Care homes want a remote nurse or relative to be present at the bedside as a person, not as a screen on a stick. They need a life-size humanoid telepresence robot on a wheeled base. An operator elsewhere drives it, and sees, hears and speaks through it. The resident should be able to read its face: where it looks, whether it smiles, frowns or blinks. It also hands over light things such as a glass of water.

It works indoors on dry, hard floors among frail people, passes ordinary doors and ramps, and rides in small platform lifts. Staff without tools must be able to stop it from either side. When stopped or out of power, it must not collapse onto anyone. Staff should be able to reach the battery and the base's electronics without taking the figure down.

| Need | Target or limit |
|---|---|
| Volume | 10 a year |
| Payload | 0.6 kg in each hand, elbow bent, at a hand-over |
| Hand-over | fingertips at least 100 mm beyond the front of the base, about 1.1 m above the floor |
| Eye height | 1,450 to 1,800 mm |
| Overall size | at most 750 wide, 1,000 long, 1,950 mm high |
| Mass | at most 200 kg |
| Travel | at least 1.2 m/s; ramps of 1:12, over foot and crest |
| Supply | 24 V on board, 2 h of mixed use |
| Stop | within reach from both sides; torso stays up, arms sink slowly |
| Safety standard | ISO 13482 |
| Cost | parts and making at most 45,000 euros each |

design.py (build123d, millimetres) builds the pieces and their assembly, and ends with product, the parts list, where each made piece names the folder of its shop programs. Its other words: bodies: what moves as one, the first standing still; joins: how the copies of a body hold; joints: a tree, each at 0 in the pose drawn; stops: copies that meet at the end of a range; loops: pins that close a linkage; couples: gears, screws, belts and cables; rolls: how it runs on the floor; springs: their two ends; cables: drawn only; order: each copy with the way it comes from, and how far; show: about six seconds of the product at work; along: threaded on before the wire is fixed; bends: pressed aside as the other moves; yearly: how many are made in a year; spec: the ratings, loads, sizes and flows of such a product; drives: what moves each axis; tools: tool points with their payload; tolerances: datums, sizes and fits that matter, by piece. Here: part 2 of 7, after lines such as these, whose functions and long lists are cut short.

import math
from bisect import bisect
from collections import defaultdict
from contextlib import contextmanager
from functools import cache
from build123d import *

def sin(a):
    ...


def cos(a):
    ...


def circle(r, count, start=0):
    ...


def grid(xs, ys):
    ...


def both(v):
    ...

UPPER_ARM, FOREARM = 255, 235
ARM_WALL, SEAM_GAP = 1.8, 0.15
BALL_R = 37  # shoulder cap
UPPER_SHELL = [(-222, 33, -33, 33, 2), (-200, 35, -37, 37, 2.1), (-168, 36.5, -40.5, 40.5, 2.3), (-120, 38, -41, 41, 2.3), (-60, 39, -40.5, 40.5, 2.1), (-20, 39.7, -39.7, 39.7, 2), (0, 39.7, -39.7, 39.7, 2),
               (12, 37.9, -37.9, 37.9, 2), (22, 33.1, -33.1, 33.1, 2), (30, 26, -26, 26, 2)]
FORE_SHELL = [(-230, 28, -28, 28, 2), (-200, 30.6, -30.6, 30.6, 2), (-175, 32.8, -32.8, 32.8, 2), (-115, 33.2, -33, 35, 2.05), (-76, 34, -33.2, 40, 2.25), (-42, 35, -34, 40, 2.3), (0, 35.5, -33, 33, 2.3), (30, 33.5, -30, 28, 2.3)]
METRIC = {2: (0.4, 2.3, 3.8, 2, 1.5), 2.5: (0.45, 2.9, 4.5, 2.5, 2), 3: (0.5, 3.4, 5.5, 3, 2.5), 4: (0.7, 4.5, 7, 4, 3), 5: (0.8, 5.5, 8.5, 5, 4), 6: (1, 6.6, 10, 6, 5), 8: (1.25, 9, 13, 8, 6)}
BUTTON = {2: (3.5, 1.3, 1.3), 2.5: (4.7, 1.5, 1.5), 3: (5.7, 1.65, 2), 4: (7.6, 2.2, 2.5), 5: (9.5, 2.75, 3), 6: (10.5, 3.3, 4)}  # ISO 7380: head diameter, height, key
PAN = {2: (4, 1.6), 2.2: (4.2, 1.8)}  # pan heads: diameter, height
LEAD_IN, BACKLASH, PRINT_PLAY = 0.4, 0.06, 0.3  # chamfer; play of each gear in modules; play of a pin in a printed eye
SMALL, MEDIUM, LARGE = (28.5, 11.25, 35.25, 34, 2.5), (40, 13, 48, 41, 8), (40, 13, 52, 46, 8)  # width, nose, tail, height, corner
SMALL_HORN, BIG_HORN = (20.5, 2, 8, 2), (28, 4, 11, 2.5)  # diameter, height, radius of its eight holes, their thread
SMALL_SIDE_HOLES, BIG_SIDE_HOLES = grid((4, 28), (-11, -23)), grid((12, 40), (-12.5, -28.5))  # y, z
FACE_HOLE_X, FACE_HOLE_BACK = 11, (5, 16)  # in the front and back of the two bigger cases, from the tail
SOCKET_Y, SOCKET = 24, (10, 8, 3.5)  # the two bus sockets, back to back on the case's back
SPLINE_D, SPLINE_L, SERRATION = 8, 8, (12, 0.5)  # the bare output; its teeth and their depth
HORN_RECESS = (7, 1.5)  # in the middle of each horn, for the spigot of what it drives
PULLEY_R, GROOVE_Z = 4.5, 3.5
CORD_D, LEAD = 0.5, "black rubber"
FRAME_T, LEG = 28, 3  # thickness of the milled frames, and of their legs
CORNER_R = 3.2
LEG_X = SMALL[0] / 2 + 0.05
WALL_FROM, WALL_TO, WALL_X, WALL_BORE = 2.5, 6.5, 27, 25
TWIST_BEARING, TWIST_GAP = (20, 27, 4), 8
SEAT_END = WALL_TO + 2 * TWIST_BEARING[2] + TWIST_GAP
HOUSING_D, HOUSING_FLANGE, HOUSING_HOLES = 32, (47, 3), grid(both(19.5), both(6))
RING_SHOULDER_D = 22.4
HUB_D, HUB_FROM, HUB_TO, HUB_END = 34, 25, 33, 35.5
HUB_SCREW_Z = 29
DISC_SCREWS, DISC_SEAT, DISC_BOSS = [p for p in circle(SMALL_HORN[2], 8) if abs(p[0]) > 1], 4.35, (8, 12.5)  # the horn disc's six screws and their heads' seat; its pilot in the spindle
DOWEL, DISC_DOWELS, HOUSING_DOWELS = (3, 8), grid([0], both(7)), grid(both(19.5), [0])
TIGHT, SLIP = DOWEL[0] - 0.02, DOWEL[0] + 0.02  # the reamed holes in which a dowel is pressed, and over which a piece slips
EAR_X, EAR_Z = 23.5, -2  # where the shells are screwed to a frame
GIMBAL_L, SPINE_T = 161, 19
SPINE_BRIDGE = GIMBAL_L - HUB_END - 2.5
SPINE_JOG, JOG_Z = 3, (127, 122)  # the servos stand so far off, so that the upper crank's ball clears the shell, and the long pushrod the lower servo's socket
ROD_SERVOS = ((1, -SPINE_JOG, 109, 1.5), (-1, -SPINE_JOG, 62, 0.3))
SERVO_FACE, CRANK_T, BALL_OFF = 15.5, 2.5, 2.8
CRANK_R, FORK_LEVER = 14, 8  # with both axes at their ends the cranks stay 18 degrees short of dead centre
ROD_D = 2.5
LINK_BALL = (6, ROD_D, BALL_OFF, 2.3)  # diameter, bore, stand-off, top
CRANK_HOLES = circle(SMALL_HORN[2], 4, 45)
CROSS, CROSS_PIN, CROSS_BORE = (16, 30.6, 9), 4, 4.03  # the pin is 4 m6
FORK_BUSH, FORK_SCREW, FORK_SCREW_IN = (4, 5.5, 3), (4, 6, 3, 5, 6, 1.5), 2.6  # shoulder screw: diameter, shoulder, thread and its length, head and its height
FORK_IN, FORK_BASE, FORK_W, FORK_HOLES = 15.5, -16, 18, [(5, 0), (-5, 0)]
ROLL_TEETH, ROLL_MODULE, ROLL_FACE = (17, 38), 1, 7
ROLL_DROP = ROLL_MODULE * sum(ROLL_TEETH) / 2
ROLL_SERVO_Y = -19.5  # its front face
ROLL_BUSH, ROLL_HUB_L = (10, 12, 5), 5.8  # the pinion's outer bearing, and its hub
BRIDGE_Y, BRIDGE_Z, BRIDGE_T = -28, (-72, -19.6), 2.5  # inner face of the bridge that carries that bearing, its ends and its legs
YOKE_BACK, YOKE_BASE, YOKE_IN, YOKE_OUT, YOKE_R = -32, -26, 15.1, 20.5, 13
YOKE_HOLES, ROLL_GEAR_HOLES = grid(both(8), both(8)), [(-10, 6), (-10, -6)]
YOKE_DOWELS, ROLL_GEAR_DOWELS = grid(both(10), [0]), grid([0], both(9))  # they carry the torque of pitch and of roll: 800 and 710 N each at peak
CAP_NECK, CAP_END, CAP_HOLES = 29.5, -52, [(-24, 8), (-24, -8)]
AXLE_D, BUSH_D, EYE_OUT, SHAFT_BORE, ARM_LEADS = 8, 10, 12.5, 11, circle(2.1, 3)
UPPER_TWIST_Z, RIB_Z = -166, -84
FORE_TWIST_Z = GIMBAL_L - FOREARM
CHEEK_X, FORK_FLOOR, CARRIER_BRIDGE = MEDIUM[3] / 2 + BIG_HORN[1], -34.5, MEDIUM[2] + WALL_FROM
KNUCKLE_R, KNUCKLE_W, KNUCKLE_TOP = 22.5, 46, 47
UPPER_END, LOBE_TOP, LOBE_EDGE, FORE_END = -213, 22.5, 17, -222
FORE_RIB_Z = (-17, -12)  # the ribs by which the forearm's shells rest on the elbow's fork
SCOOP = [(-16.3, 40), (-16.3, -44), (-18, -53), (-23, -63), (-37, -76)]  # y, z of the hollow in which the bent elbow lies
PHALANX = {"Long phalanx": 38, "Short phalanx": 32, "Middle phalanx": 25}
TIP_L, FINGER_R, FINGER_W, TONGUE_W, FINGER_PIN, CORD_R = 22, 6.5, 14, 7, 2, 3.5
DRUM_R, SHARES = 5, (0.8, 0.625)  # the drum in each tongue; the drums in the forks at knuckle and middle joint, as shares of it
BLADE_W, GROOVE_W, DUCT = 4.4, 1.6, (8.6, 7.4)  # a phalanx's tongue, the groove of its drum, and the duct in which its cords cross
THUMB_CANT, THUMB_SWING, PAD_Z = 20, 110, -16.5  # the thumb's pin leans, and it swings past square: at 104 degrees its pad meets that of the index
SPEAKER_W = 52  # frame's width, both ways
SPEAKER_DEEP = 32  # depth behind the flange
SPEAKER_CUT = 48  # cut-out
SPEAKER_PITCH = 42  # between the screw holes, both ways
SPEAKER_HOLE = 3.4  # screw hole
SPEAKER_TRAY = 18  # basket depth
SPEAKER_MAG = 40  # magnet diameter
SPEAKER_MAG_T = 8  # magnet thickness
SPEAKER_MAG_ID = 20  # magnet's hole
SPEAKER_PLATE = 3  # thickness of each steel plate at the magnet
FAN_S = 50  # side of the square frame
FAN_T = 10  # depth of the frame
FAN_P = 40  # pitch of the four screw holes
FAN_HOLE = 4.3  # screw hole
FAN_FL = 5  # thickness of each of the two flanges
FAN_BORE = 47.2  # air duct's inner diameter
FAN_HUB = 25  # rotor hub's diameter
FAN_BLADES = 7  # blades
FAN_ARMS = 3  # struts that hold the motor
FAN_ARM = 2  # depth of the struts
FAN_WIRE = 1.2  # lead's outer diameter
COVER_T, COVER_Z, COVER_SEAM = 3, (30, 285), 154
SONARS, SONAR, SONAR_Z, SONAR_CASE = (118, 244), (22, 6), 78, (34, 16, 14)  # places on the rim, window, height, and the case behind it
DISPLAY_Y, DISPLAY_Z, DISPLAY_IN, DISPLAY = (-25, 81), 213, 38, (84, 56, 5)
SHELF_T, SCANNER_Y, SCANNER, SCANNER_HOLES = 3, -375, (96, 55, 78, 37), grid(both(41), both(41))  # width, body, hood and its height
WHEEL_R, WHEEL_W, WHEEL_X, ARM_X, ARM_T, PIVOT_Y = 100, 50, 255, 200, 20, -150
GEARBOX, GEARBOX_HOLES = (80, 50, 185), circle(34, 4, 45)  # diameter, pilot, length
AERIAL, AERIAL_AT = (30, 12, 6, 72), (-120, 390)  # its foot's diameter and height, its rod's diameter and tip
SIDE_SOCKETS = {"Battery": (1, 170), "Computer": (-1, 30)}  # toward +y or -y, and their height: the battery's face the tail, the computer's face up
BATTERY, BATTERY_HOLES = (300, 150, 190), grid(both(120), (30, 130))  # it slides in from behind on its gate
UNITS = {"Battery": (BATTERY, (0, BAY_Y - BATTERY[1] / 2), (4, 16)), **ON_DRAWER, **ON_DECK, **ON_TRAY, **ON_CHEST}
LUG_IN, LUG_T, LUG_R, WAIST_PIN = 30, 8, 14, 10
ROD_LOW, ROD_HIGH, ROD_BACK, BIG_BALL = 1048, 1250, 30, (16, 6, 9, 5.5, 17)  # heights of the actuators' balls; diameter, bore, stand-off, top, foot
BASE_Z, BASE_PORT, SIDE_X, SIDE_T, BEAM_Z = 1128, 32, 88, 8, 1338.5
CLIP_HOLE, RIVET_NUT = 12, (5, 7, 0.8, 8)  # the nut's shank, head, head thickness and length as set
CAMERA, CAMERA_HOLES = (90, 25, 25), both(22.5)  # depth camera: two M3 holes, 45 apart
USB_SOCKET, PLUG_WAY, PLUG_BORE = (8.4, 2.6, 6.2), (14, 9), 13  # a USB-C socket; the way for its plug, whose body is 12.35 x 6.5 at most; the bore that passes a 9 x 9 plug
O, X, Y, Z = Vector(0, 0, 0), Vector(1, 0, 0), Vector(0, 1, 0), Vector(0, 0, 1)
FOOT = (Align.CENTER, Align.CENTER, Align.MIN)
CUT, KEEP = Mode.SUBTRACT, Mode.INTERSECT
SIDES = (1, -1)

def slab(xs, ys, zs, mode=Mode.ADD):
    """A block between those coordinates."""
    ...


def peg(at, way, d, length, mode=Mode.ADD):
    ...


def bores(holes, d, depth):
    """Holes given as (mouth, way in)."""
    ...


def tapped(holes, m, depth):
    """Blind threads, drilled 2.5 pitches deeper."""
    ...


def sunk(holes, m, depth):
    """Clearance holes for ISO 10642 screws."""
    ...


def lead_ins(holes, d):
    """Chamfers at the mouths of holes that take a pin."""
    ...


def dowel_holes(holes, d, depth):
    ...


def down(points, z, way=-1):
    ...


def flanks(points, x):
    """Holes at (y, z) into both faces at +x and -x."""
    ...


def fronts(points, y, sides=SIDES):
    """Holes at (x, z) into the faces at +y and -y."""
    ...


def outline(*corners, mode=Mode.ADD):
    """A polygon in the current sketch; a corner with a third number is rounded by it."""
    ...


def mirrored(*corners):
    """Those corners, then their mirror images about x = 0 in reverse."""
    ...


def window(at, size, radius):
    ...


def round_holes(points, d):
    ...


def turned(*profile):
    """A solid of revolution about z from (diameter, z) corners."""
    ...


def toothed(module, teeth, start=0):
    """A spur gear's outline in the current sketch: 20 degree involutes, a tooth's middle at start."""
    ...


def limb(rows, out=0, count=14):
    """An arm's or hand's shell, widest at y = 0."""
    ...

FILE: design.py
def make_speaker_frame():
    a, b = SPEAKER_CUT / 2 - 1.5, min(SPEAKER_MAG / 2 + 3, SPEAKER_CUT / 2 - 2)
    with BuildPart() as frame:
        with BuildSketch(Plane.XZ):  # 0.8 mm sheet, pressed to a bowl
            with BuildLine():
                Polyline((0, -SPEAKER_TRAY), (b, -SPEAKER_TRAY), (a + 0.9, 0), (a + 0.9, 0.8), (a, 0.8), (b - 0.9, -SPEAKER_TRAY + 0.8), (0, -SPEAKER_TRAY + 0.8), close=True)
            make_face()
        revolve(axis=Axis.Z)
        with PolarLocations((a + b) / 2, 4):
            with Locations((0, 0, -SPEAKER_TRAY * 0.48)):
                Box(12, SPEAKER_CUT * 0.42, SPEAKER_TRAY * 0.5, mode=Mode.SUBTRACT)  # windows behind the cone
        with BuildSketch():
            with BuildSketch(mode=Mode.PRIVATE) as rounds:
                Circle(SPEAKER_W / 2)
                with GridLocations(SPEAKER_PITCH, SPEAKER_PITCH, 2, 2):
                    Circle(SPEAKER_HOLE)
            make_hull(rounds.sketch.edges())
            Circle(a, mode=Mode.SUBTRACT)
            with GridLocations(SPEAKER_PITCH, SPEAKER_PITCH, 2, 2):
                Circle(SPEAKER_HOLE / 2, mode=Mode.SUBTRACT)
        extrude(amount=0.8)
        with Locations((0, 0, -SPEAKER_TRAY), (0, 0, -SPEAKER_TRAY - SPEAKER_PLATE - SPEAKER_MAG_T)):
            Cylinder(SPEAKER_MAG / 2 - 1, SPEAKER_PLATE, align=(Align.CENTER, Align.CENTER, Align.MAX))
        with Locations((0, 0, -SPEAKER_TRAY)):
            Cylinder(SPEAKER_MAG_ID / 2 - 2, SPEAKER_DEEP - SPEAKER_TRAY, align=(Align.CENTER, Align.CENTER, Align.MAX))  # the pole
    return frame.part


def make_speaker_magnet():
    with BuildPart() as magnet:
        with Locations((0, 0, -SPEAKER_TRAY - SPEAKER_PLATE)):
            Cylinder(SPEAKER_MAG / 2, SPEAKER_MAG_T, align=(Align.CENTER, Align.CENTER, Align.MAX))
            Cylinder(SPEAKER_MAG_ID / 2, SPEAKER_MAG_T, align=(Align.CENTER, Align.CENTER, Align.MAX), mode=Mode.SUBTRACT)
        chamfer(magnet.edges().filter_by(GeomType.CIRCLE), 0.5)
    return magnet.part


def make_speaker_cone():
    a, c, low, roll = SPEAKER_CUT / 2 - 1.5, SPEAKER_MAG_ID / 2 - 1.4, -SPEAKER_TRAY + 2.5, 0.08 * SPEAKER_W
    with BuildPart() as cone:
        with BuildSketch(Plane.XZ):  # edge, half-round roll, cone and dust cap: one curve drawn twice, 0.4 mm apart
            with BuildLine():
                for z in (0.8, 1.2):
                    Line((a + 1.5, z), (a - 0.5, z))
                    ThreePointArc((a - 0.5, z), (a - 0.5 - roll / 2, z + 0.35 * roll), (a - 0.5 - roll, z))
                    Line((a - 0.5 - roll, z), (c, low + z))
                    ThreePointArc((c, low + z), (c / 2, low + z + 0.26 * c), (0, low + z + 0.35 * c))
                Line((a + 1.5, 0.8), (a + 1.5, 1.2))
                Line((0, low + 0.35 * c + 0.8), (0, low + 0.35 * c + 1.2))
            make_face()
        revolve(axis=Axis.Z)
        with BuildSketch(Plane.XY.offset(0.8)):  # the card ring that holds the edge down
            Circle(SPEAKER_W / 2 - 0.5)
            Circle(a + 0.5, mode=Mode.SUBTRACT)
            with GridLocations(SPEAKER_PITCH, SPEAKER_PITCH, 2, 2):
                Circle(SPEAKER_HOLE, mode=Mode.SUBTRACT)
        extrude(amount=1.2)
    return cone.part


def make_speaker_terminals():
    inner = SPEAKER_MAG / 2 - 0.9
    long = min(SPEAKER_CUT / 2 - 0.8, SPEAKER_MAG / 2 + 8) - inner  # so that the tags pass the cut-out
    with BuildPart() as terminals:
        with Locations((0, -inner, -SPEAKER_TRAY)):
            Box(10, 2.8, 1, align=(Align.CENTER, Align.MAX, Align.MAX))  # fibre board under the bowl's floor
        with Locations((-3, -inner, -SPEAKER_TRAY - 1), (3, -inner, -SPEAKER_TRAY - 1)):
            Box(2.4, long, 0.5, align=(Align.CENTER, Align.MAX, Align.MAX))
    return terminals.part


def make_fan_frame():
    with BuildPart() as frame:
        with BuildSketch(Plane.XY, Plane.XY.offset(FAN_T - FAN_FL)):
            RectangleRounded(FAN_S, FAN_S, (FAN_S - FAN_P) * 0.42)
        extrude(amount=FAN_FL)
        with Locations((0, 0, FAN_T / 2)):
            Cylinder(FAN_S / 2 - 0.2, FAN_T)
            Cylinder(FAN_BORE / 2, FAN_T, mode=Mode.SUBTRACT)
        with Locations((0, 0, FAN_ARM / 2)):
            Cylinder(FAN_HUB / 2, FAN_ARM)  # motor's base, with the circuit board inside
        reach = (FAN_BORE + 1 - FAN_HUB) / 2 + 1
        for k in range(FAN_ARMS):
            with Locations(Location((0, 0, 0), (0, 0, 360 / FAN_ARMS * k - 90)) * Location((FAN_HUB / 2 - 1 + reach / 2, 0, FAN_ARM / 2))):
                Box(reach, 2 * FAN_WIRE + 1.4, FAN_ARM)
        with Locations(*[(x, y, FAN_T / 2) for x in (-FAN_P / 2, FAN_P / 2) for y in (-FAN_P / 2, FAN_P / 2)]):
            Cylinder(FAN_HOLE / 2, FAN_T, mode=Mode.SUBTRACT)
        with Locations((0, -FAN_HUB / 2 + 1 - FAN_S / 2, FAN_WIRE / 2)):
            Box(2 * FAN_WIRE + 0.1, FAN_S, FAN_WIRE + 0.1, mode=Mode.SUBTRACT)  # the leads' channel, out through the flange
    return frame.part


def make_fan_rotor():
    low, high = FAN_ARM + 0.4, FAN_T - 0.5
    tall, tip = high - low - 0.8, FAN_BORE / 2 - 0.012 * FAN_S - 0.1
    with BuildPart() as blade:
        for r, lean in ((FAN_HUB / 2 - 0.6, 48), (tip + 2, 28)):
            c, s = math.cos(math.radians(lean)), math.sin(math.radians(lean))
            half = tall / s / 2 * 0.94
            with BuildSketch(Plane((r, 0, (low + high) / 2), (0, c, s), (1, 0, 0))):
                with BuildLine():
                    ThreePointArc((-half, 0), (0, half * 0.14 + 0.5 + FAN_S / 150), (half, 0))
                    ThreePointArc((half, 0), (0, half * 0.14), (-half, 0))
                make_face()
        loft()
        with Locations((0, 0, (low + high) / 2)):
            Cylinder(tip, high - low, mode=Mode.INTERSECT)
    with BuildPart() as rotor:
        with Locations((0, 0, (low + high) / 2)):
            Cylinder(FAN_HUB / 2, high - low)
        fillet(rotor.edges().group_by(Axis.Z)[-1], FAN_HUB * 0.04)
        for k in range(FAN_BLADES):
            add(blade.part.rotate(Axis.Z, 360 / FAN_BLADES * k))
    return rotor.part


def make_fan_leads():
    start, end = -FAN_HUB / 2 + 0.9, -FAN_S / 2 - 12  # the first 12 mm of about 300
    with BuildPart() as leads:
        with Locations(*[Location((x, (start + end) / 2, FAN_WIRE / 2), (90, 0, 0)) for x in (-FAN_WIRE / 2, FAN_WIRE / 2)]):
            Cylinder(FAN_WIRE / 2 - 0.02, start - end)
    return leads.part


# ---------------------------------------------------------------- Bought parts
def make_screw(standard, d, length):
    with BuildPart() as screw:
        point = 0.8 * d if standard == "TAPPING" else 0.12 * d
        turned((0, 0), (d, 0), (d, point - length), (max(d - 2 * point, 0.4), -length), (0, -length))
        if standard == "ISO4762":
            head, height, key = METRIC[d][2:]
            turned((0, 0), (head, 0), (head, 0.9 * height), (head - 0.16 * d, height), (0, height))
        elif standard == "ISO10642":
            head, height, key = 2.24 * d, 0, BUTTON[d][2]
            turned((0, 0), (head, 0), (d, (d - head) / 2), (0, (d - head) / 2))
        else:
            head, height, key = BUTTON[d] if standard == "ISO7380" else (*PAN[d], 0)
            turned((0, 0), (head, 0), (head, (0.15 if key else 0.55) * height), (0.82 * head, (0.55 if key else 0.85) * height), ((0.45 if key else 0.6) * head, height), (0, height))
        with BuildSketch(Plane.XY.offset(height)):
            if key:
                RegularPolygon(key / 2, 6, major_radius=False)
            else:
                Rectangle(0.5 * head, 0.22 * d)
                Rectangle(0.22 * d, 0.5 * head)
        extrude(amount=-0.4 * d, mode=CUT)
    return screw.part


def make_pin(d, length):
    with BuildPart() as pin:
        Cylinder(d / 2, length, align=FOOT)
        chamfer(pin.edges().filter_by(GeomType.CIRCLE), 0.1 * d)
    return pin.part


def make_shoulder_screw(d, shoulder, m, thread, head, height):
    with BuildPart() as screw:
        turned((0, height), (head - 0.6, height), (head, height - 0.3), (head, 0), (d - 0.02, 0), (d - 0.02, 0.3 - shoulder), (d - 0.4, -shoulder), (m, -shoulder), (m, 0.12 * m - shoulder - thread), (0.76 * m, -shoulder - thread), (0, -shoulder - thread))
        with BuildSketch(Plane.XY.offset(height)):
            RegularPolygon(d / 4, 6, major_radius=False)
        extrude(amount=-0.4 * d, mode=CUT)
    return screw.part


def shoulder_seats(holes, screw, depth):
    """Holes for shoulder screws, whose shoulders go in so deep."""
    d, _, m, thread = screw[:4]
    tapped(holes, m, depth + thread + METRIC[m][0])
    bores(holes, d, depth)


def make_insert():
    with BuildPart() as insert:
        turned((3, 0), (4, 0), (4, -4), (3, -4))
    return insert.part


def make_bearing_ring(size, outer):
    """One ring of a shielded ball bearing; the shields and balls are drawn with the outer ring."""
    bore, outside, width = size
    ring = 0.37 * (outside - bore)
    with BuildPart() as part:
        if outer:
            turned((outside - ring, 0), (outside - 0.4, 0), (outside, 0.2), (outside, width - 0.2), (outside - 0.4, width), (outside - ring, width), (outside - ring, width - 0.3),
                   (bore + ring + 0.1, width - 0.3), (bore + ring + 0.1, 0.3), (outside - ring, 0.3))
        else:
            turned((bore + 0.6, 0), (bore + ring, 0), (bore + ring, width), (bore + 0.6, width), (bore, width - 0.3), (bore, 0.3))
    return part.part


def make_bush(bore, outside, length, flange):
    with BuildPart() as bush:
        turned((bore + 0.06, 1), (flange, 1), (flange, 0), (outside, 0), (outside, 1.4 - length), (outside - 0.6, 1 - length), (bore + 0.06, 1 - length))
    return bush.part


def make_sleeve_bush(bore, outside, length):
    with BuildPart() as bush:
        turned((bore + 0.04, 0.3), (bore + 0.4, 0), (outside - 0.4, 0), (outside, 0.3), (outside, length - 0.3), (outside - 0.4, length), (bore + 0.4, length), (bore + 0.04, length - 0.3))
    return bush.part


def servo_threads(size):
    """The M2.5 holes of a bus servo's case."""
    width, _, tail, height, _ = size
    if size == SMALL:
        return flanks(SMALL_SIDE_HOLES, width / 2)
    faces = grid(both(FACE_HOLE_X), [tail - back for back in FACE_HOLE_BACK])
    return flanks(BIG_SIDE_HOLES, width / 2) + down(faces, 0) + down(faces, -height, 1)


def make_servo_case(size):
    width, nose, tail, height, corner = size
    with BuildPart() as case:
        with BuildSketch() as plan:
            with Locations((0, (tail - nose) / 2)):
                Rectangle(width, nose + tail)
            chamfer(plan.vertices().group_by(Axis.Y)[-1], 2.5)
            chamfer(plan.vertices().group_by(Axis.Y)[0], corner)
        extrude(amount=-height)
        peg((0, 0, 0), -Z, SPLINE_D + 0.1, height, CUT)
        bores(servo_threads(size), 2.5, 6)
        slab(both(SOCKET[0] / 2), [SOCKET_Y + v for v in both(SOCKET[1] / 2)], (-height, -height - SOCKET[2]))
        for s in SIDES:  # keyed mouths
            slab((s * 3.5, s * 6), [SOCKET_Y + v for v in both(3.2)], (-height - 0.3, -height - 3.1), CUT)
    return case.part


def make_servo_output(size, idler=False):
    diameter, height, radius, thread = SMALL_HORN if size == SMALL else BIG_HORN
    with BuildPart() as output:
        turned((0, height), (diameter - 1.2, height), (diameter, height - 0.6), (diameter, 0.1), (SPLINE_D, 0.1), (SPLINE_D, -size[3]), (0, -size[3]))
        bores(down(circle(radius, 8), height), thread, height)
        bores(down([(0, 0)], height), *HORN_RECESS)
        if idler:
            add(mirror(output.part, Plane.XY.offset(-size[3] / 2), mode=Mode.PRIVATE))
    return output.part


def serration(play=0):
    """Corners of the servo's serrated output, or of the bore that takes it."""
    teeth, depth = SERRATION
    return [circle(SPLINE_D / 2 + play - depth * (k % 2), 2 * teeth)[k] for k in range(2 * teeth)]


def make_servo_spline():
    """The medium servo's output without its horn."""
    with BuildPart() as output:
        turned((0, 1), (SPLINE_D, 1), (SPLINE_D, -MEDIUM[3]), (0, -MEDIUM[3]))
        with BuildSketch(Plane.XY.offset(1)):
            outline(*serration(-0.01))
        extrude(amount=SPLINE_L - 1)
        bores(down([(0, 0)], SPLINE_L), 3, SPLINE_L - 1)
    return output.part


def horn_spigot(z):
    """Corners of the spigot that centres a turned piece on a horn whose face is at z, from its tip."""
    d, tip = HORN_RECESS[0] - 0.03, z - HORN_RECESS[1] + 0.1
    return [(d - 0.6, tip), (d, tip + 0.3), (d, z)]


def ear_holes(size):
    _, length, _, axis, ears, apart = size
    return down([(length / 2 - axis + v, 0) for v in both(apart / 2)], 1.5 - ears)


def make_mini_servo(size):
    """Origin on the output's axis in the case's top, the tail toward +x."""
    width, length, height, axis, ears, apart = size
    with BuildPart() as case:
        with Locations((length / 2 - axis, 0, -height)):
            Box(length, width, height, align=FOOT)
        fillet(case.edges().filter_by(Axis.Z), 1)
        slab([length / 2 - axis + v for v in both(apart / 2 + 1.6)], both(width / 2 - 1), (-ears, 1.5 - ears))
        bores(ear_holes(size), 2.3, 1.5)
        peg((0, 0, 0), -Z, 4.1, 4, CUT)
    return case.part


def make_mini_pulley():
    with BuildPart() as pulley:
        flange, groove = 2 * PULLEY_R + 1.5, 2 * PULLEY_R - 0.7
        turned((0, -3.9), (4, -3.9), (4, 1.8), (flange, 1.8), (flange, 2.6), (groove, 2.9), (groove, 4.1), (flange, 4.4), (flange, 5.2), (0, 5.2))
    return pulley.part


def rod_run(side, x, height, out):
    return Vector(x + CRANK_R - FORK_LEVER, side * out, height)


def make_pushrod(length):
    """A steel rod with a rod end screwed onto each end; the eyes' bores run along z, the rod along x."""
    with BuildPart() as rod:
        peg((3.5, 0, 0), X, ROD_D, length - 7)
        for x, way in ((0, X), (length, -X)):
            with Locations((x, 0, 0)):
                Cylinder(4.1, 2.2)
            peg(Vector(x, 0, 0) + way * 3.6, way, 3.7, 7)
            with Locations((x, 0, 0)):
                Sphere(LINK_BALL[0] / 2 + 0.03, mode=CUT)
    return rod.part


def make_link_ball(d, bore, off, top, foot=0):
    with BuildPart() as ball:
        Sphere(d / 2)
        slab(both(d), both(d), (-off, top), KEEP)
        peg((0, 0, 0), -Z, 0.62 * d, off)
        if foot:
            peg((0, 0, -off), Z, foot, 2)
        peg((0, 0, -off), Z, bore + 0.05, off + top, CUT)
    return ball.part


def unit_holes(name, at=None):
    (length, width, _), middle, _ = UNITS[name]
    x, y = at or middle
    return grid([x + v for v in both(length / 2 + 5.5)], [y + v for v in both(width / 2 - 12)] if width > 100 else [y])


def unit_socket(name, k):
    """The k-th socket on a bought box, counted from the middle of its lid's front edge or of its side, and the way that it faces."""
    (_, width, height), _, (_, pitch) = UNITS[name]
    if name in SIDE_SOCKETS:
        side, z = SIDE_SOCKETS[name]
        return Vector(pitch * k, side * (width / 2 + 2), z), Y * side
    return Vector(pitch * k, 8 - width / 2, height + 2), Z


def battery_holes():
    return [(Vector(x, BATTERY[1] / 2, z), -Y) for x, z in BATTERY_HOLES]


def make_unit(name):
    """A box on a flange with ears; the battery has tapped holes in its back instead."""
    (length, width, height), _, (sockets, pitch) = UNITS[name]
    with BuildPart() as unit:
        Box(length, width, height, align=FOOT)
        fillet(unit.edges().filter_by(Axis.Z), 3)
        if name == "Battery":
            bores(battery_holes(), 6, 14)
        else:
            Box(length + 21, width - 6, 2, align=FOOT)
            bores(down(unit_holes(name, (0, 0)), 2), METRIC[4][1], 2)
        if "converter" in name:  # cooling fins
            for y in range(18, width - 5, 7):
                slab(both(length), (y - width / 2, y + 4 - width / 2), (height - 10, height), CUT)
        with BuildSketch(*(Plane(at - out * 2, X, out) for at, out in (unit_socket(name, k - sockets // 2) for k in range(sockets)))):
            Rectangle(pitch - 1, pitch - 1)
            Rectangle(pitch - 3, pitch - 3, mode=CUT)
        extrude(amount=4)
        if name == "Router":  # its aerial
            peg((length / 2 + 4, width / 2 - 10, 10), Z, 10, 22)
            peg((length / 2 + 4, width / 2 - 10, 32), Z, 6, 70)
    return unit.part


def make_scanner():
    """Origin in the top of its body; the hood with the window rises above it."""
    width, body, hood, height = SCANNER
    with BuildPart() as scanner:
        with Locations((0, 0, -body)):
            Box(width, width, body, align=FOOT)
        fillet(scanner.edges().filter_by(Axis.Z), 5)
        turned((0, 0), (hood - 8, 0), (hood - 8, 4), (hood, height - 4), (hood - 4, height), (0, height))
        bores(down(SCANNER_HOLES, 0), 4, 8)
    return scanner.part


def make_sonar():
    """Drawn at the apex. Its horn lies in the cover's window, and its case against the cover's inside."""
    with BuildPart() as sonar:
        band(both(-SONAR_CASE[0] / 2), (COVER_T + 0.05, COVER_T + SONAR_CASE[2]), [SONAR_Z + v for v in both(-SONAR_CASE[1] / 2)])
        band(both(0.3 - SONAR[0] / 2), (1, COVER_T + 1), [SONAR_Z + v for v in both(0.3 - SONAR[1] / 2)])
    return sonar.part


def make_aerial():
    foot, height, rod, tip = AERIAL
    with BuildPart() as aerial:
        turned((0, 0), (foot, 0), (foot, height / 2), (rod + 4, height), (rod + 4, 2 * height), (rod, 2 * height + 4), (rod, tip - 1), (rod - 2, tip), (0, tip))
    return aerial.part


def make_gear_motor():
    """Origin in the gearbox's face. Gearbox, motor, brake and encoder follow along -z."""
    d, pilot, length = GEARBOX
    with BuildPart() as motor:
        turned((25.2, 3), (pilot - 1, 3), (pilot, 2.5), (pilot, 0), (d, 0), (d, -75), (d - 4, -75), (d - 4, -140), (d - 10, -140), (d - 10, -168), (50, -168), (50, -length), (0, -length), (0, -20), (25.2, -20))
        bores(down(GEARBOX_HOLES, 0), 6, 12)
    return motor.part


HUB_Z = (WHEEL_X - WHEEL_W / 2 - 1 - ARM_X, WHEEL_X + WHEEL_W / 2 - 4 - ARM_X)


def make_motor_shaft():
    with BuildPart() as shaft:
        turned((0, -19.9), (25, -19.9), (25, HUB_Z[0]), (20, HUB_Z[0]), (20, HUB_Z[1] - 1.5), (19, HUB_Z[1] - 1), (0, HUB_Z[1] - 1))
        slab((8, 12.5), both(3), (HUB_Z[0] + 3, HUB_Z[1] - 4))  # DIN 6885 key 6 x 6
        bores(down([(0, 0)], HUB_Z[1] - 1), 8, 19)
    return shaft.part


def make_drive_wheel():
    middle, d, half = WHEEL_X - ARM_X, 2 * WHEEL_R, WHEEL_W / 2
    with BuildPart() as wheel:
        face = [(170, half - 6), (160, half - 6), (150, 4), (50, 4)]
        turned((20.02, HUB_Z[0]), (44, HUB_Z[0]), *((w, middle - z) for w, z in face[::-1]), (170, middle - half), (d - 8, middle - half), (d, middle - half + 4),
               (d, middle + half - 4), (d - 8, middle + half), (170, middle + half), *((w, middle + z) for w, z in face), (44, HUB_Z[1]), (20.02, HUB_Z[1]))
        slab((8, 12.8), both(3.02), HUB_Z, CUT)
    return wheel.part


def make_rivet_nut():
    """As set, with its fold behind the sheet. Origin in the top of its head."""
    shank, head, t, length = RIVET_NUT
    with BuildPart() as nut:
        turned((3.4, 0), (head, 0), (head, -t), (shank, -t), (shank, -3.5), (head - 0.6, -3.6), (head - 0.6, -4.4), (shank, -4.5), (shank, -length), (3, -length), (3, -3.5), (3.4, -3.5))
    return nut.part


def make_grommet(hole, wall):
    """Origin in the wall's face, the wall toward +z; its conical lip is pushed through."""
    with BuildPart() as grommet:
        turned((hole - 5, -2), (hole + 1, -2), (hole + 3, 0), (hole, 0), (hole, wall), (hole + 1.6, wall), (hole - 0.5, wall + 2), (hole - 5, wall + 2))
    return grommet.part


def make_ring(bore, outside, length):
    with BuildPart() as ring:
        turned((bore, 0), (outside, 0), (outside, length), (bore, length))
    return ring.part


def make_stop_body():
    """Origin on the panel's front; for a 22.3 panel hole."""
    with BuildPart() as body:
        turned((0, -13), (22, -13), (22, 0), (29.5, 0), (29.5, 5), (27.5, 6), (18.2, 6), (18.2, 0), (0, 0))
    return body.part


def make_stop_head():
    with BuildPart() as head:
        turned((0, 4.5), (18, 4.5), (18, 10.5), (32, 10.5), (32, 23), (0, 23))
        fillet(head.edges().group_by(Axis.Z)[-1], 6)
    return head.part


def make_switch_head():
    with BuildPart() as head:
        turned((0, 4.5), (18, 4.5), (18, 9.5), (17, 10.5), (0, 10.5))
    return head.part


def make_stop_contacts():
    with BuildPart() as contacts:
        slab(both(14), both(14), (-13, -19))
        for x in both(5):
            slab((x - 4.85, x + 4.85), both(14), (-19, -45))
            bores(down(grid([x], both(8)), -45, 1), 5, 4)
    return contacts.part


def make_display():
    with BuildPart() as display:
        Box(*DISPLAY, align=FOOT)
        fillet(display.edges().filter_by(Axis.Z), 2)
    return display.part


ROD_RUN = Vector(SIDE_X - LUG_IN - LUG_T - 2 * BIG_BALL[2], 0, ROD_HIGH - ROD_LOW)


def make_actuator_part(rod):
    """The tube of an in-line actuator, or its rod. It runs along x from the lower eye; the eyes' bores run along z."""
    eye = ROD_RUN.length * rod
    with BuildPart() as part:
        with Locations((eye, 0, 0)):
            Cylinder(12, 6.5)
        peg((eye + (-10 if rod else 10), 0, 0), -X if rod else X, 6.4, 10)
        peg((100 if rod else 18, 0, 0), X, *((10, eye - 118) if rod else (26, 132)))
        if not rod:
            peg((80, 0, 0), X, 10.1, 70, CUT)
        with Locations((eye, 0, 0)):
            Sphere(BIG_BALL[0] / 2 + 0.03, mode=CUT)
    return part.part


def make_camera_body():
    """Origin in the middle of its back; it looks along +z."""
    with BuildPart() as body:
        with BuildSketch():
            SlotOverall(*CAMERA[:2])
        extrude(amount=CAMERA[2])
        fillet(body.edges().group_by(Axis.Z)[0], 3)
        with BuildSketch(Plane.XY.offset(CAMERA[2])):
            SlotOverall(CAMERA[0] - 8, CAMERA[1] - 8)
        extrude(amount=-1.5, mode=CUT)
        for x in (-27, 0, 27):  # the two imagers and the projector
            peg((x, 0, CAMERA[2] - 1.5), Z, 11, 1.2)
        bores(down(grid(CAMERA_HOLES, [0]), 0, 1), 3, 5)
        with BuildSketch():
            SlotOverall(*USB_SOCKET[:2])
        extrude(amount=USB_SOCKET[2], mode=CUT)
    return body.part


def make_camera_glass():
    with BuildPart() as glass:
        with BuildSketch(Plane.XY.offset(CAMERA[2] - 1.5)):
            SlotOverall(CAMERA[0] - 8, CAMERA[1] - 8)
            round_holes(grid((-27, 0, 27), [0]), 11)
        extrude(amount=1)
    return glass.part


def make_lens(d, length):
    """A camera in a barrel. Origin in its front; it looks along +z."""
    with BuildPart() as lens:
        turned((0, 0), (d / 2, -0.3), (d, -1.2), (d, -length), (0, -length))
    return lens.part


def make_standoff(m, length, stud=None):
    """A hexagon with a stud below and a tapped hole above."""
    with BuildPart() as standoff:
        with BuildSketch():
            RegularPolygon(m - 0.25, 6, major_radius=False)
        extrude(amount=length)
        peg(O, -Z, m, stud or m + 0.5)
        bores(down([(0, 0)], length), m, 2 * m + 1)
    return standoff.part


# ---------------------------------------------------------------- Twist unit and gimbal
def make_twist_housing():
    """Two dowels in the frame centre it on the servo's window."""
    bore, (flange, thick) = TWIST_BEARING[1], HOUSING_FLANGE
    with BuildPart() as housing:
        turned((bore + 2 * LEAD_IN, WALL_TO), (flange, WALL_TO), (flange, WALL_TO + thick), (HOUSING_D, WALL_TO + thick), (HOUSING_D, SEAT_END + 1.5), (WALL_BORE, SEAT_END + 1.5),
               (WALL_BORE, SEAT_END), (bore, SEAT_END), (bore, WALL_TO + LEAD_IN))
        bores(down(HOUSING_HOLES, WALL_TO + thick), METRIC[2.5][1], thick)
        dowel_holes(down(HOUSING_DOWELS, WALL_TO, 1), SLIP, thick)
    return housing.part


def make_spacer(bore, outside, length):
    with BuildPart() as spacer:
        turned((bore, 0), (outside - 0.6, 0), (outside, 0.3), (outside, length - 0.3), (outside - 0.6, length), (bore, length))
    return spacer.part


def make_twist_spacer():
    return make_spacer(WALL_BORE, TWIST_BEARING[1] - 0.1, TWIST_GAP)


def make_twist_sleeve():
    return make_spacer(TWIST_BEARING[0] + 0.1, RING_SHOULDER_D, TWIST_GAP)


def make_horn_disc():
    """Screwed to the horn. It drives the spindle by two dowels, clamps the inner rings, and takes the draw screw."""
    boss, top = DISC_BOSS[0] - 0.03, DISC_BOSS[1]
    with BuildPart() as disc:
        spigot = horn_spigot(SMALL_HORN[1])
        turned((0, spigot[0][1]), *spigot, (RING_SHOULDER_D, SMALL_HORN[1]), (RING_SHOULDER_D, WALL_TO), (boss, WALL_TO), (boss, top - LEAD_IN), (boss - 2 * LEAD_IN, top), (0, top))
        bores(down(DISC_SCREWS, WALL_TO), METRIC[2][1], WALL_TO)
        bores(down(DISC_SCREWS, WALL_TO), 4.1, WALL_TO - DISC_SEAT)
        bores(down(DISC_DOWELS, WALL_TO), TIGHT, WALL_TO)
        bores(down([(0, 0)], top), 4, top)
    return disc.part


def make_twist_spindle():
    d, bore = TWIST_BEARING[0], DISC_BOSS[0]
    with BuildPart() as spindle:
        turned((bore, WALL_TO + LEAD_IN), (bore + 2 * LEAD_IN, WALL_TO), (d - 2 * LEAD_IN, WALL_TO), (d, WALL_TO + LEAD_IN), (d, SEAT_END), (RING_SHOULDER_D, SEAT_END), (RING_SHOULDER_D, HUB_FROM), (HUB_D, HUB_FROM), (HUB_D, HUB_TO),
               (RING_SHOULDER_D, HUB_TO), (RING_SHOULDER_D, HUB_END), (bore, HUB_END))
        for s in SIDES:  # flats for the driven frame's legs
            slab((s * SMALL[0] / 2, s * HUB_D), both(HUB_D), (HUB_FROM, HUB_TO), CUT)
        dowel_holes(down(DISC_DOWELS, WALL_TO, 1), SLIP, 6)
        bores(flanks([(0, HUB_SCREW_Z)], SMALL[0] / 2), 4, SMALL[0] / 2)
    return spindle.part


def hub_seat(face):
    """Corners of the two legs that grip a spindle's hub, where the twist servo's face is at that height."""
    return [(LEG_X + LEG, face - HUB_FROM), (LEG_X, face - HUB_FROM), (LEG_X, face - HUB_END, 2.6)]


def hub_screws(face):
    return flanks([(0, face - HUB_SCREW_Z)], LEG_X + LEG)


def draw_screw(bridge):
    """Through a driven frame's bridge, whose underside is at that height, and the spindle into the horn disc: it draws all three together."""
    return down([(0, 0)], bridge, 1)


def twist_servo_screws(face):
    return flanks([(y, face - z) for y, z in SMALL_SIDE_HOLES[:2]], LEG_X + LEG)


def twist_bay(face):
    """Corners of the end of a frame that holds a twist servo: from its leg round the ear to the wall under the servo."""
    return [(LEG_X + LEG, face - EAR_Z + 3.5, CORNER_R), (WALL_X, face - EAR_Z + 3.5, 2), (WALL_X, face - WALL_TO, 2)]


def twist_window(face):
    return mirrored((LEG_X, face + SMALL[3] + WALL_FROM, CORNER_R), (LEG_X, face - WALL_FROM, CORNER_R))


def twist_holes(face, ears=True):
    bores(twist_servo_screws(face), METRIC[2.5][1], LEG)
    peg((0, 0, face - WALL_TO), Z, WALL_BORE, WALL_TO - WALL_FROM + 1, CUT)
    tapped(down(HOUSING_HOLES, face - WALL_TO, 1), 2.5, 6)
    dowel_holes(down(HOUSING_DOWELS, face - WALL_TO, 1), TIGHT, 7)
    if ears:
        tapped(shell_screws(face), 2.5, 6)

def shell_screws(face, sides=SIDES):
    return fronts([(x, face - EAR_Z) for x in both(EAR_X)], FRAME_T / 2, sides)


def rod_servo_screws():
    return [(at + X * x, way) for s, x, height, out in ROD_SERVOS for at, way in flanks([(s * (SERVO_FACE + out + z), height - y) for y, z in SMALL_SIDE_HOLES[::2]], LEG_X + LEG)]


def jogged(half, below):
    """A side of the spine from its hub down, and the other side back up: both step over at its bridge."""
    right, left = ([(s * x, z, *r) for x, z, *r in half[:below]] + [(s * half[below][0] - over, z + rise, 4) for over, z in zip((0, SPINE_JOG), JOG_Z)] + [(s * half[below][0] - SPINE_JOG, *half[below][1:])]
                   + [(s * x, z, *r) for x, z, *r in half[below + 1:]] for s, rise in ((1, -2.5), (-1, 0)))
    return right + left[::-1]


def make_gimbal_spine():
    floor, cheek = ROD_SERVOS[1][2] - SMALL[2] - 0.75, CROSS[0] / 2 + 0.15
    with BuildPart() as spine:
        with BuildSketch(Plane.XZ):
            outline(*jogged([*hub_seat(GIMBAL_L)[::-1], (LEG_X + LEG, floor - 3.5, 0.5), (cheek + LEG, floor - 3.5, 2.6), (cheek + LEG, -6), (cheek, -6), (cheek, floor - 3.5, 2.6)], 3))
            window((-SPINE_JOG, (SPINE_BRIDGE + floor) / 2), (2 * LEG_X, SPINE_BRIDGE - floor), 2.6)
        extrude(amount=SPINE_T / 2, both=True)
        bores(hub_screws(GIMBAL_L) + draw_screw(SPINE_BRIDGE), METRIC[4][1], LEG)
        peg((0, 0, floor), -Z, 8, 3.5, CUT)  # the draw screw's driver
        bores(rod_servo_screws(), METRIC[2.5][1], LEG)
        bores(flanks([(0, 0)], cheek + LEG), CROSS_PIN - 0.02, LEG)
        lead_ins(flanks([(0, 0)], cheek + LEG), CROSS_PIN - 0.02)
    return spine.part


def make_gimbal_crank():
    with BuildPart() as crank:
        with BuildSketch():
            Circle(SMALL_HORN[0] / 2 + 0.5)
            SlotCenterPoint((CRANK_R / 2, 0), (CRANK_R, 0), 7)
            Circle(3, mode=CUT)
        extrude(amount=CRANK_T)
        sunk(down(CRANK_HOLES, CRANK_T), 2, CRANK_T)  # the pushrod passes over these screws
        bores(down([(CRANK_R, 0)], CRANK_T), ROD_D, CRANK_T)
    return crank.part


def make_gimbal_cross():
    """Of bronze: it runs on the spine's pin, and holds the threads of the fork's shoulder screws."""
    width, length, arm = CROSS
    with BuildPart() as cross:
        with BuildSketch():
            half = [(arm / 2, length / 2, 1), (arm / 2, arm / 2, 2.6), (width / 2, arm / 2)]
            outline(*mirrored(*half, *((c[0], -c[1], *c[2:]) for c in half[::-1])))
        extrude(amount=arm / 2, both=True)
        peg((-width, 0, 0), X, CROSS_BORE, 2 * width, CUT)
        lead_ins(flanks([(0, 0)], width / 2), CROSS_BORE)
        shoulder_seats(fronts([(0, 0)], length / 2), FORK_SCREW, FORK_SCREW_IN)
    return cross.part


def fork_cheek():
    """Corners of the gimbal fork's cheek, with the lever for a pushrod."""
    return [(-FORK_W / 2, FORK_BASE + CRANK_T), (FORK_W / 2, FORK_BASE + CRANK_T), (FORK_W / 2, -8), (FORK_LEVER + 3.5, -3, 3), (FORK_LEVER + 3.5, 3.2, 3), (FORK_LEVER - 2, 3.2), (3, 5), (-FORK_W / 2, 5, 5)]


def make_gimbal_fork():
    t = CRANK_T
    with BuildPart() as fork:
        with BuildSketch(Plane.YZ):
            outline(*mirrored((FORK_IN + t, FORK_BASE - t, 2 * t), (FORK_IN + t, 10), (FORK_IN, 10), (FORK_IN, FORK_BASE, t)))
        extrude(amount=20, both=True)
        with BuildSketch(Plane.XZ):
            outline((-FORK_W / 2, FORK_BASE - t), (FORK_W / 2, FORK_BASE - t), *fork_cheek()[2:])
        extrude(amount=30, both=True, mode=KEEP)
        bores(down(FORK_HOLES, FORK_BASE), METRIC[3][1], t)
        bores(fronts([(0, 0)], FORK_IN + t), FORK_BUSH[1], t)
        bores(fronts([(FORK_LEVER, 0)], FORK_IN + t), ROD_D, t)
    return fork.part


# ---------------------------------------------------------------- Arm
def make_shoulder_yoke():
    with BuildPart() as yoke:
        with BuildSketch(Plane.XZ):
            Circle(YOKE_R)
            with Locations((YOKE_BACK / 2, 0)):
                Rectangle(-YOKE_BACK, 2 * YOKE_R)
        extrude(amount=YOKE_OUT, both=True)
        with BuildSketch():
            outline((YOKE_BASE, -YOKE_IN, CORNER_R), (20, -YOKE_IN), (20, YOKE_IN), (YOKE_BASE, YOKE_IN, CORNER_R))
        extrude(amount=YOKE_R, both=True, mode=CUT)
        bores([(Vector(YOKE_BACK, y, z), X) for y, z in YOKE_HOLES], METRIC[3][1], YOKE_BASE - YOKE_BACK)
        peg((YOKE_BACK, 0, 0), X, SHAFT_BORE, YOKE_BASE - YOKE_BACK, CUT)
        bores(fronts([(0, 0)], YOKE_OUT), AXLE_D - 0.02, YOKE_OUT - YOKE_IN)
        lead_ins(fronts([(0, 0)], YOKE_OUT), AXLE_D - 0.02)
        bores(fronts(ROLL_GEAR_HOLES, YOKE_OUT, [-1]), 3, YOKE_OUT - YOKE_IN)
        bores(fronts(CAP_HOLES, YOKE_OUT), 2.5, YOKE_OUT - YOKE_IN)
        dowel_holes(fronts(ROLL_GEAR_DOWELS, YOKE_OUT, [-1]), TIGHT, YOKE_OUT - YOKE_IN)
        dowel_holes([(Vector(YOKE_BACK, y, z), X) for y, z in YOKE_DOWELS], SLIP, YOKE_BASE - YOKE_BACK)
    return yoke.part


def make_gear(module, teeth, face, bore, start=0):
    with BuildPart() as gear:
        with BuildSketch():
            toothed(module, teeth, start)
        extrude(amount=face)
        if bore:
            peg((0, 0, 0), Z, bore, face, CUT)
    return gear.part


def make_roll_gear():
    """Stands still on the yoke, dowelled to it; the servo's pinion walks round it."""
    with BuildPart() as gear:
        add(make_gear(ROLL_MODULE, ROLL_TEETH[1], ROLL_FACE, AXLE_D + 0.02))
        bores(down(ROLL_GEAR_HOLES, ROLL_FACE), METRIC[3][1], ROLL_FACE)
        bores(down(ROLL_GEAR_HOLES, ROLL_FACE), 6, 3.2)
        dowel_holes(down(ROLL_GEAR_DOWELS, 0, 1), SLIP, ROLL_FACE)
    return gear.part


def roll_hub():
    d, top = ROLL_BUSH[0] - 0.02, ROLL_FACE + ROLL_HUB_L
    return [(d, ROLL_FACE), (d, top - 0.3), (d - 0.6, top)]


def make_roll_pinion():
    """Its broached bore takes the servo's serrations, and its hub runs in the bridge."""
    top = ROLL_FACE + ROLL_HUB_L
    with BuildPart() as pinion:
        add(make_gear(ROLL_MODULE, ROLL_TEETH[0], ROLL_FACE, 0))
        turned((0, ROLL_FACE), *roll_hub(), (0, top))
        with BuildSketch():
            outline(*serration(0.01))
        extrude(amount=top, mode=CUT)
    return pinion.part


def roll_servo_screws(holes=BIG_SIDE_HOLES, over=0):
    return flanks([(ROLL_SERVO_Y - z, -ROLL_DROP - y) for y, z in holes], MEDIUM[0] / 2 + 0.05 + LEG + over)


def make_roll_bridge():
    """An arch over the roll servo's face, screwed to the frame's legs. It carries the pinion's outer end."""
    inside, front = MEDIUM[0] / 2 + 0.1 + LEG, BRIDGE_Y - ROLL_BUSH[2]
    with BuildPart() as bridge:
        with BuildSketch(Plane.XY.offset(BRIDGE_Z[0])):
            outline(*mirrored((12, front, 6), (inside + BRIDGE_T, -23.5, 7), (inside + BRIDGE_T, -2), (inside, -2), (inside, -21.5, 5.2), (13.5, BRIDGE_Y, 5.2)))
        extrude(amount=BRIDGE_Z[1] - BRIDGE_Z[0])
        bores([(Vector(0, front, -ROLL_DROP), Y)], ROLL_BUSH[1], ROLL_BUSH[2])
        bores(roll_servo_screws(BIG_SIDE_HOLES[::2], BRIDGE_T + 0.05), METRIC[2.5][1], BRIDGE_T)
    return bridge.part


def make_upper_arm_frame():
    inside = MEDIUM[0] / 2 + 0.05
    top, bottom = MEDIUM[1] - ROLL_DROP + 0.5, -ROLL_DROP - MEDIUM[2] - 1
    with BuildPart() as frame:
        with BuildSketch(Plane.XZ) as plan:
            outline(*mirrored((EYE_OUT, EYE_OUT, EYE_OUT - 0.5), (EYE_OUT, top + 5, 4), (inside + LEG, top - 6, 6), (inside + LEG, RIB_Z, 6), (LEG_X + LEG, RIB_Z - 16, 6), *twist_bay(UPPER_TWIST_Z)))
            outline(*mirrored((inside - 7.5, top, CORNER_R), (inside, top - 7.5, CORNER_R), (inside, bottom, CORNER_R)), mode=CUT)
            outline(*mirrored((LEG_X, RIB_Z - 5, CORNER_R), (LEG_X, UPPER_TWIST_Z + SMALL[3] + 6, CORNER_R)), mode=CUT)
            outline(*twist_window(UPPER_TWIST_Z), mode=CUT)
        extrude(amount=FRAME_T / 2, both=True)
        peg((0, -FRAME_T / 2, 0), Y, BUSH_D, FRAME_T, CUT)
        bores(roll_servo_screws(), METRIC[2.5][1], LEG)
        tapped(fronts([(0, RIB_Z)], FRAME_T / 2), 2.5, 6)
        twist_holes(UPPER_TWIST_Z)
    return frame.part


def elbow_servo_screws():
    return flanks(grid(both(FACE_HOLE_X), [MEDIUM[2] - back for back in FACE_HOLE_BACK][:1]), MEDIUM[3] / 2 + 0.05 + LEG)


def make_elbow_carrier():
    """Joins the upper arm's spindle to the elbow servo's case. Origin at the elbow."""
    face, inside = UPPER_ARM + UPPER_TWIST_Z, MEDIUM[3] / 2 + 0.05
    with BuildPart() as carrier:
        with BuildSketch(Plane.XZ):
            outline(*mirrored(*hub_seat(face)[::-1], (LEG_X + LEG, face - HUB_END, CORNER_R), (inside + LEG, face - HUB_END, 2), (inside + LEG, 30), (inside, 30), (inside, CARRIER_BRIDGE, 2.6)))
        extrude(amount=FRAME_T / 2, both=True)
        bores(hub_screws(face) + draw_screw(CARRIER_BRIDGE), METRIC[4][1], LEG)
        bores(elbow_servo_screws(), METRIC[2.5][1], LEG)
    return carrier.part


def knuckle_screws():
    return [(Vector(z + MEDIUM[3] / 2, KNUCKLE_R, y), -Y) for y, z in BIG_SIDE_HOLES[2:]]


def make_elbow_knuckle():
    with BuildPart() as knuckle:
        for r, half, mode in ((KNUCKLE_R, KNUCKLE_W / 2, Mode.ADD), (KNUCKLE_R - 1.7, KNUCKLE_W, CUT)):
            with BuildSketch(Plane.YZ):
                Circle(r)
                Rectangle(2 * r, KNUCKLE_TOP, align=(Align.CENTER, Align.MIN))
            extrude(amount=half, both=True, mode=mode)
        for at, way in knuckle_screws():
            peg(at, way, 7, KNUCKLE_R - MEDIUM[0] / 2)
        bores(knuckle_screws(), METRIC[2.5][1], 3)
    return knuckle.part


def elbow_horn_screws():
    return flanks(circle(BIG_HORN[2], 4, 45), CHEEK_X + LEG)


def make_forearm_frame():
    """The elbow's fork, with the bay of the forearm's twist servo under it. Origin at the elbow."""
    with BuildPart() as frame:
        with BuildSketch(Plane.XZ):
            outline(*mirrored((CHEEK_X, FORK_FLOOR, CORNER_R), (CHEEK_X, FRAME_T / 2), (CHEEK_X + LEG, FRAME_T / 2), (CHEEK_X + LEG, FORK_FLOOR - LEG - 1, 5), (LEG_X + LEG, FORK_FLOOR - LEG - 4, CORNER_R), *twist_bay(FORE_TWIST_Z)))
            outline(*twist_window(FORE_TWIST_Z), mode=CUT)
        extrude(amount=FRAME_T / 2, both=True)
        with BuildSketch(Plane.YZ):  # the cheeks end round
            Rectangle(2 * FRAME_T, FRAME_T, align=(Align.CENTER, Align.MIN))
            Circle(FRAME_T / 2, mode=CUT)
        extrude(amount=CHEEK_X + LEG, both=True, mode=CUT)
        bores(elbow_horn_screws(), METRIC[2.5][1], LEG)
        twist_holes(FORE_TWIST_Z)
    return frame.part


def hollow(room, screws, d=7.8, clear=METRIC[2.5][1], head=5.2):
    """Takes a shell's room out but for bosses, which reach in to the frame and have the screws sunk in them."""
    add(room.cut(*(Solid.make_cylinder(d / 2, 40, Plane(origin=at, z_dir=-way)) for at, way in screws)), mode=CUT)
    bores([(at, -way) for at, way in screws], clear, 3)
    bores([(at - way * 2, -way) for at, way in screws], head, 40)


def upper_shell_screws(side):
    return shell_screws(UPPER_TWIST_Z, [side]) + fronts([(0, RIB_Z)], FRAME_T / 2, [side])


@cache
def make_upper_arm_shell():
    """The half toward -y; x is outward. Its lobe rises over the outside of the shoulder's cap."""
    with BuildPart() as shell:
        add(limb(UPPER_SHELL, 0, 18))
        with BuildSketch(Plane.XZ.offset(SEAM_GAP)):
            outline((-50, UPPER_END), (50, UPPER_END), (50, LOBE_TOP), (LOBE_EDGE, LOBE_TOP, 9), (LOBE_EDGE, -LOBE_EDGE, 12), (-22, -LOBE_EDGE, 10), (-34, -33, 6), (-50, -33))
        extrude(amount=50, mode=KEEP)
        hollow(limb(UPPER_SHELL, -ARM_WALL, 18), upper_shell_screws(-1))
    return shell.part


def make_upper_arm_mate():
    with BuildPart() as shell:
        add(mirror(make_upper_arm_shell(), Plane.XZ, mode=Mode.PRIVATE))
    return shell.part


def scoop(inward):
    """All that lies in front of the forearm's scoop, or of a face so far behind it."""
    curve = [Vector(-50, y + inward, z - 0.5 * inward * (z < -45)) for y, z in SCOOP]
    corners = [curve[-1], Vector(-50, -60, curve[-1].Z), Vector(-50, -60, curve[0].Z), curve[0], curve[1]]
    edges = [Edge.make_spline(curve[1:], tangents=[-Z, Vector(0, -0.8, -0.6)]), *(Edge.make_line(a, b) for a, b in zip(corners, corners[1:]))]
    return Solid.extrude(Face(Wire(edges)), X * 100)


def forearm_half(side):
    with BuildPart() as ribs:  # they stand on the edges of the fork's cheeks, so that the shell doesn't rock on its screws
        for s in SIDES:
            slab((s * CHEEK_X, s * (CHEEK_X + LEG)), (FRAME_T / 2 * side, 50 * side), FORE_RIB_Z)
    with BuildPart() as shell:
        add(limb(FORE_SHELL, 0, 16))
        slab(both(50), (SEAM_GAP * side, 50 * side), (40, -250), KEEP)
        with BuildSketch(Plane.YZ):  # lobes over the horns
            outline((-50, FORE_END), (50, FORE_END), (50, -18), (22, -9, 8), (19, 19, 14), (-14.5, 19, 13), (-14.5, -10), (-50, -30))
        extrude(amount=50, both=True, mode=KEEP)
        room = limb(FORE_SHELL, -ARM_WALL, 16)
        if side < 0:
            add(scoop(0), mode=CUT)
            slab(both(CHEEK_X), (-50, 1), (SCOOP[1][1] + 4, 30), CUT)
            room = room.cut(scoop(1.6))
        hollow(room.cut(ribs.part), shell_screws(FORE_TWIST_Z, [side]))
    return shell.part


def make_forearm_front():
    return forearm_half(-1)


def make_forearm_back():
    return forearm_half(1)


def cap_body(less):
    r, neck = BALL_R - less, CAP_NECK - less
    meet = Vector(-math.sqrt(r * r - neck * neck), neck)
    corners = [X * r, X * (CAP_END - less), Vector(CAP_END - less, neck), meet]
    return Solid.revolve(Face(Wire([*(Edge.make_line(a, b) for a, b in zip(corners, corners[1:])), Edge.make_three_point_arc(meet, Y * r, X * r)])), 360, Axis.X)


@cache
def make_shoulder_cap():
    """The half toward -y of the ball over the yoke, with its neck toward the chest."""
    with BuildPart() as cap:
        add(cap_body(0))
        with BuildSketch(Plane.XZ.offset(SEAM_GAP)):
            outline((-60, -40), (-29, -40), (-29, -19, 5), (19, -19, 18.5), (19, 40), (-60, 40))
        extrude(amount=50, mode=KEEP)
        hollow(cap_body(1.6), fronts(CAP_HOLES, YOKE_OUT, [-1]), 7, head=5)
    return cap.part


def make_shoulder_cap_mate():
    with BuildPart() as cap:
        add(mirror(make_shoulder_cap(), Plane.XZ, mode=Mode.PRIVATE))
    return cap.part


# ---------------------------------------------------------------- Hand
THUMB_X = X * cos(THUMB_CANT) + Z * sin(THUMB_CANT)


def finger_blank(length):
    """A finger's section along -z with a round end on the joint's axis, y."""
    with BuildPart() as blank:
        with BuildSketch(Plane.XY.offset(FINGER_R + 1)):
            RectangleRounded(2 * FINGER_R, FINGER_W, 3.2)
        extrude(amount=-length - 2 * FINGER_R - 2)
        with BuildSketch(Plane.XZ):
            SlotCenterPoint((0, -length / 2), (0, 0), 2 * FINGER_R)
        extrude(amount=10, both=True, mode=KEEP)
    return blank.part


def finger_tongue(width=BLADE_W):
    """Narrows the upper end to a tongue, with the drum by which two cords turn it."""
    for s in SIDES:
        slab(both(10), (s * width / 2, s * 10), (-FINGER_R - 0.4, 10), CUT)
    if width == BLADE_W:  # a heel, which stops the joint just past straight
        slab((0, FINGER_R), both(width / 2), (0, FINGER_R))
    slab(both(10), both(GROOVE_W / 2), (-FINGER_R - 0.4, 10), CUT)
    peg((0, -GROOVE_W / 2, 0), Y, 2 * DRUM_R - CORD_D, GROOVE_W)
    peg((0, -10, 0), Y, FINGER_PIN + PRINT_PLAY, 20, CUT)
    peg((0, -10, -DRUM_R), Y, 1.2, 20, CUT)  # the cords are knotted here


def finger_fork(z, share=0, way=Y):
    """Its cheeks carry the fixed drums from which crossed cords turn the next joint but one."""
    at, r = Vector(0, 0, z), DRUM_R * (share or SHARES[1])
    slab(*(both(10), both(TONGUE_W / 2 + 0.25))[::1 if way == Y else -1], (z + FINGER_R + 0.4, z - 10), CUT)
    for s in SIDES:
        peg(at + way * s * (BLADE_W / 2 + 0.25), way * s, 2 * r - CORD_D, (TONGUE_W - BLADE_W) / 2 + 0.5)
    if share:
        peg(at + Z * (r + 0.5) - way * 10, way, 1.2, 20, CUT)
    peg(at - way * 10, way, FINGER_PIN - 0.05, 20, CUT)


def make_phalanx(length, share):
    mouth = -FINGER_R - 0.4
    with BuildPart() as phalanx:
        add(finger_blank(length))
        for ys in (both(GROOVE_W / 2), *((s * BLADE_W / 2, s * DUCT[1] / 2) for s in SIDES)):
            slab(both(DUCT[0] / 2), ys, (mouth, mouth - 3), CUT)
        slab(both(DUCT[0] / 2), both(DUCT[1] / 2), (mouth - 3, -length), CUT)
        finger_tongue()
        finger_fork(-length, share)
    return phalanx.part


def make_long_phalanx():
    return make_phalanx(PHALANX["Long phalanx"], SHARES[1])


def make_short_phalanx():
    return make_phalanx(PHALANX["Short phalanx"], SHARES[1])


def make_middle_phalanx():
    return make_phalanx(PHALANX["Middle phalanx"], 0)


def make_fingertip():
    with BuildPart() as tip:
        add(finger_blank(TIP_L))
        with BuildSketch(Plane.YZ):
            outline(*mirrored((7.5, 10), (7.5, -8), (5.8, -TIP_L, 5)))
        extrude(amount=10, both=True, mode=KEEP)
        with BuildSketch(Plane.XZ):  # the nail's slope, and the seat of the touch pad
            outline((7, 10), (7, -9), (3.5, -TIP_L - 0.5, 3), (-4.5, -TIP_L - 0.5), (-4.5, -9), (-7, -9), (-7, 10))
        extrude(amount=10, both=True, mode=KEEP)
        bores(down([(-CORD_R, 0)], -FINGER_R), GROOVE_W - 0.2, 6.5)  # the touch pad's lead
        finger_tongue()
    return tip.part
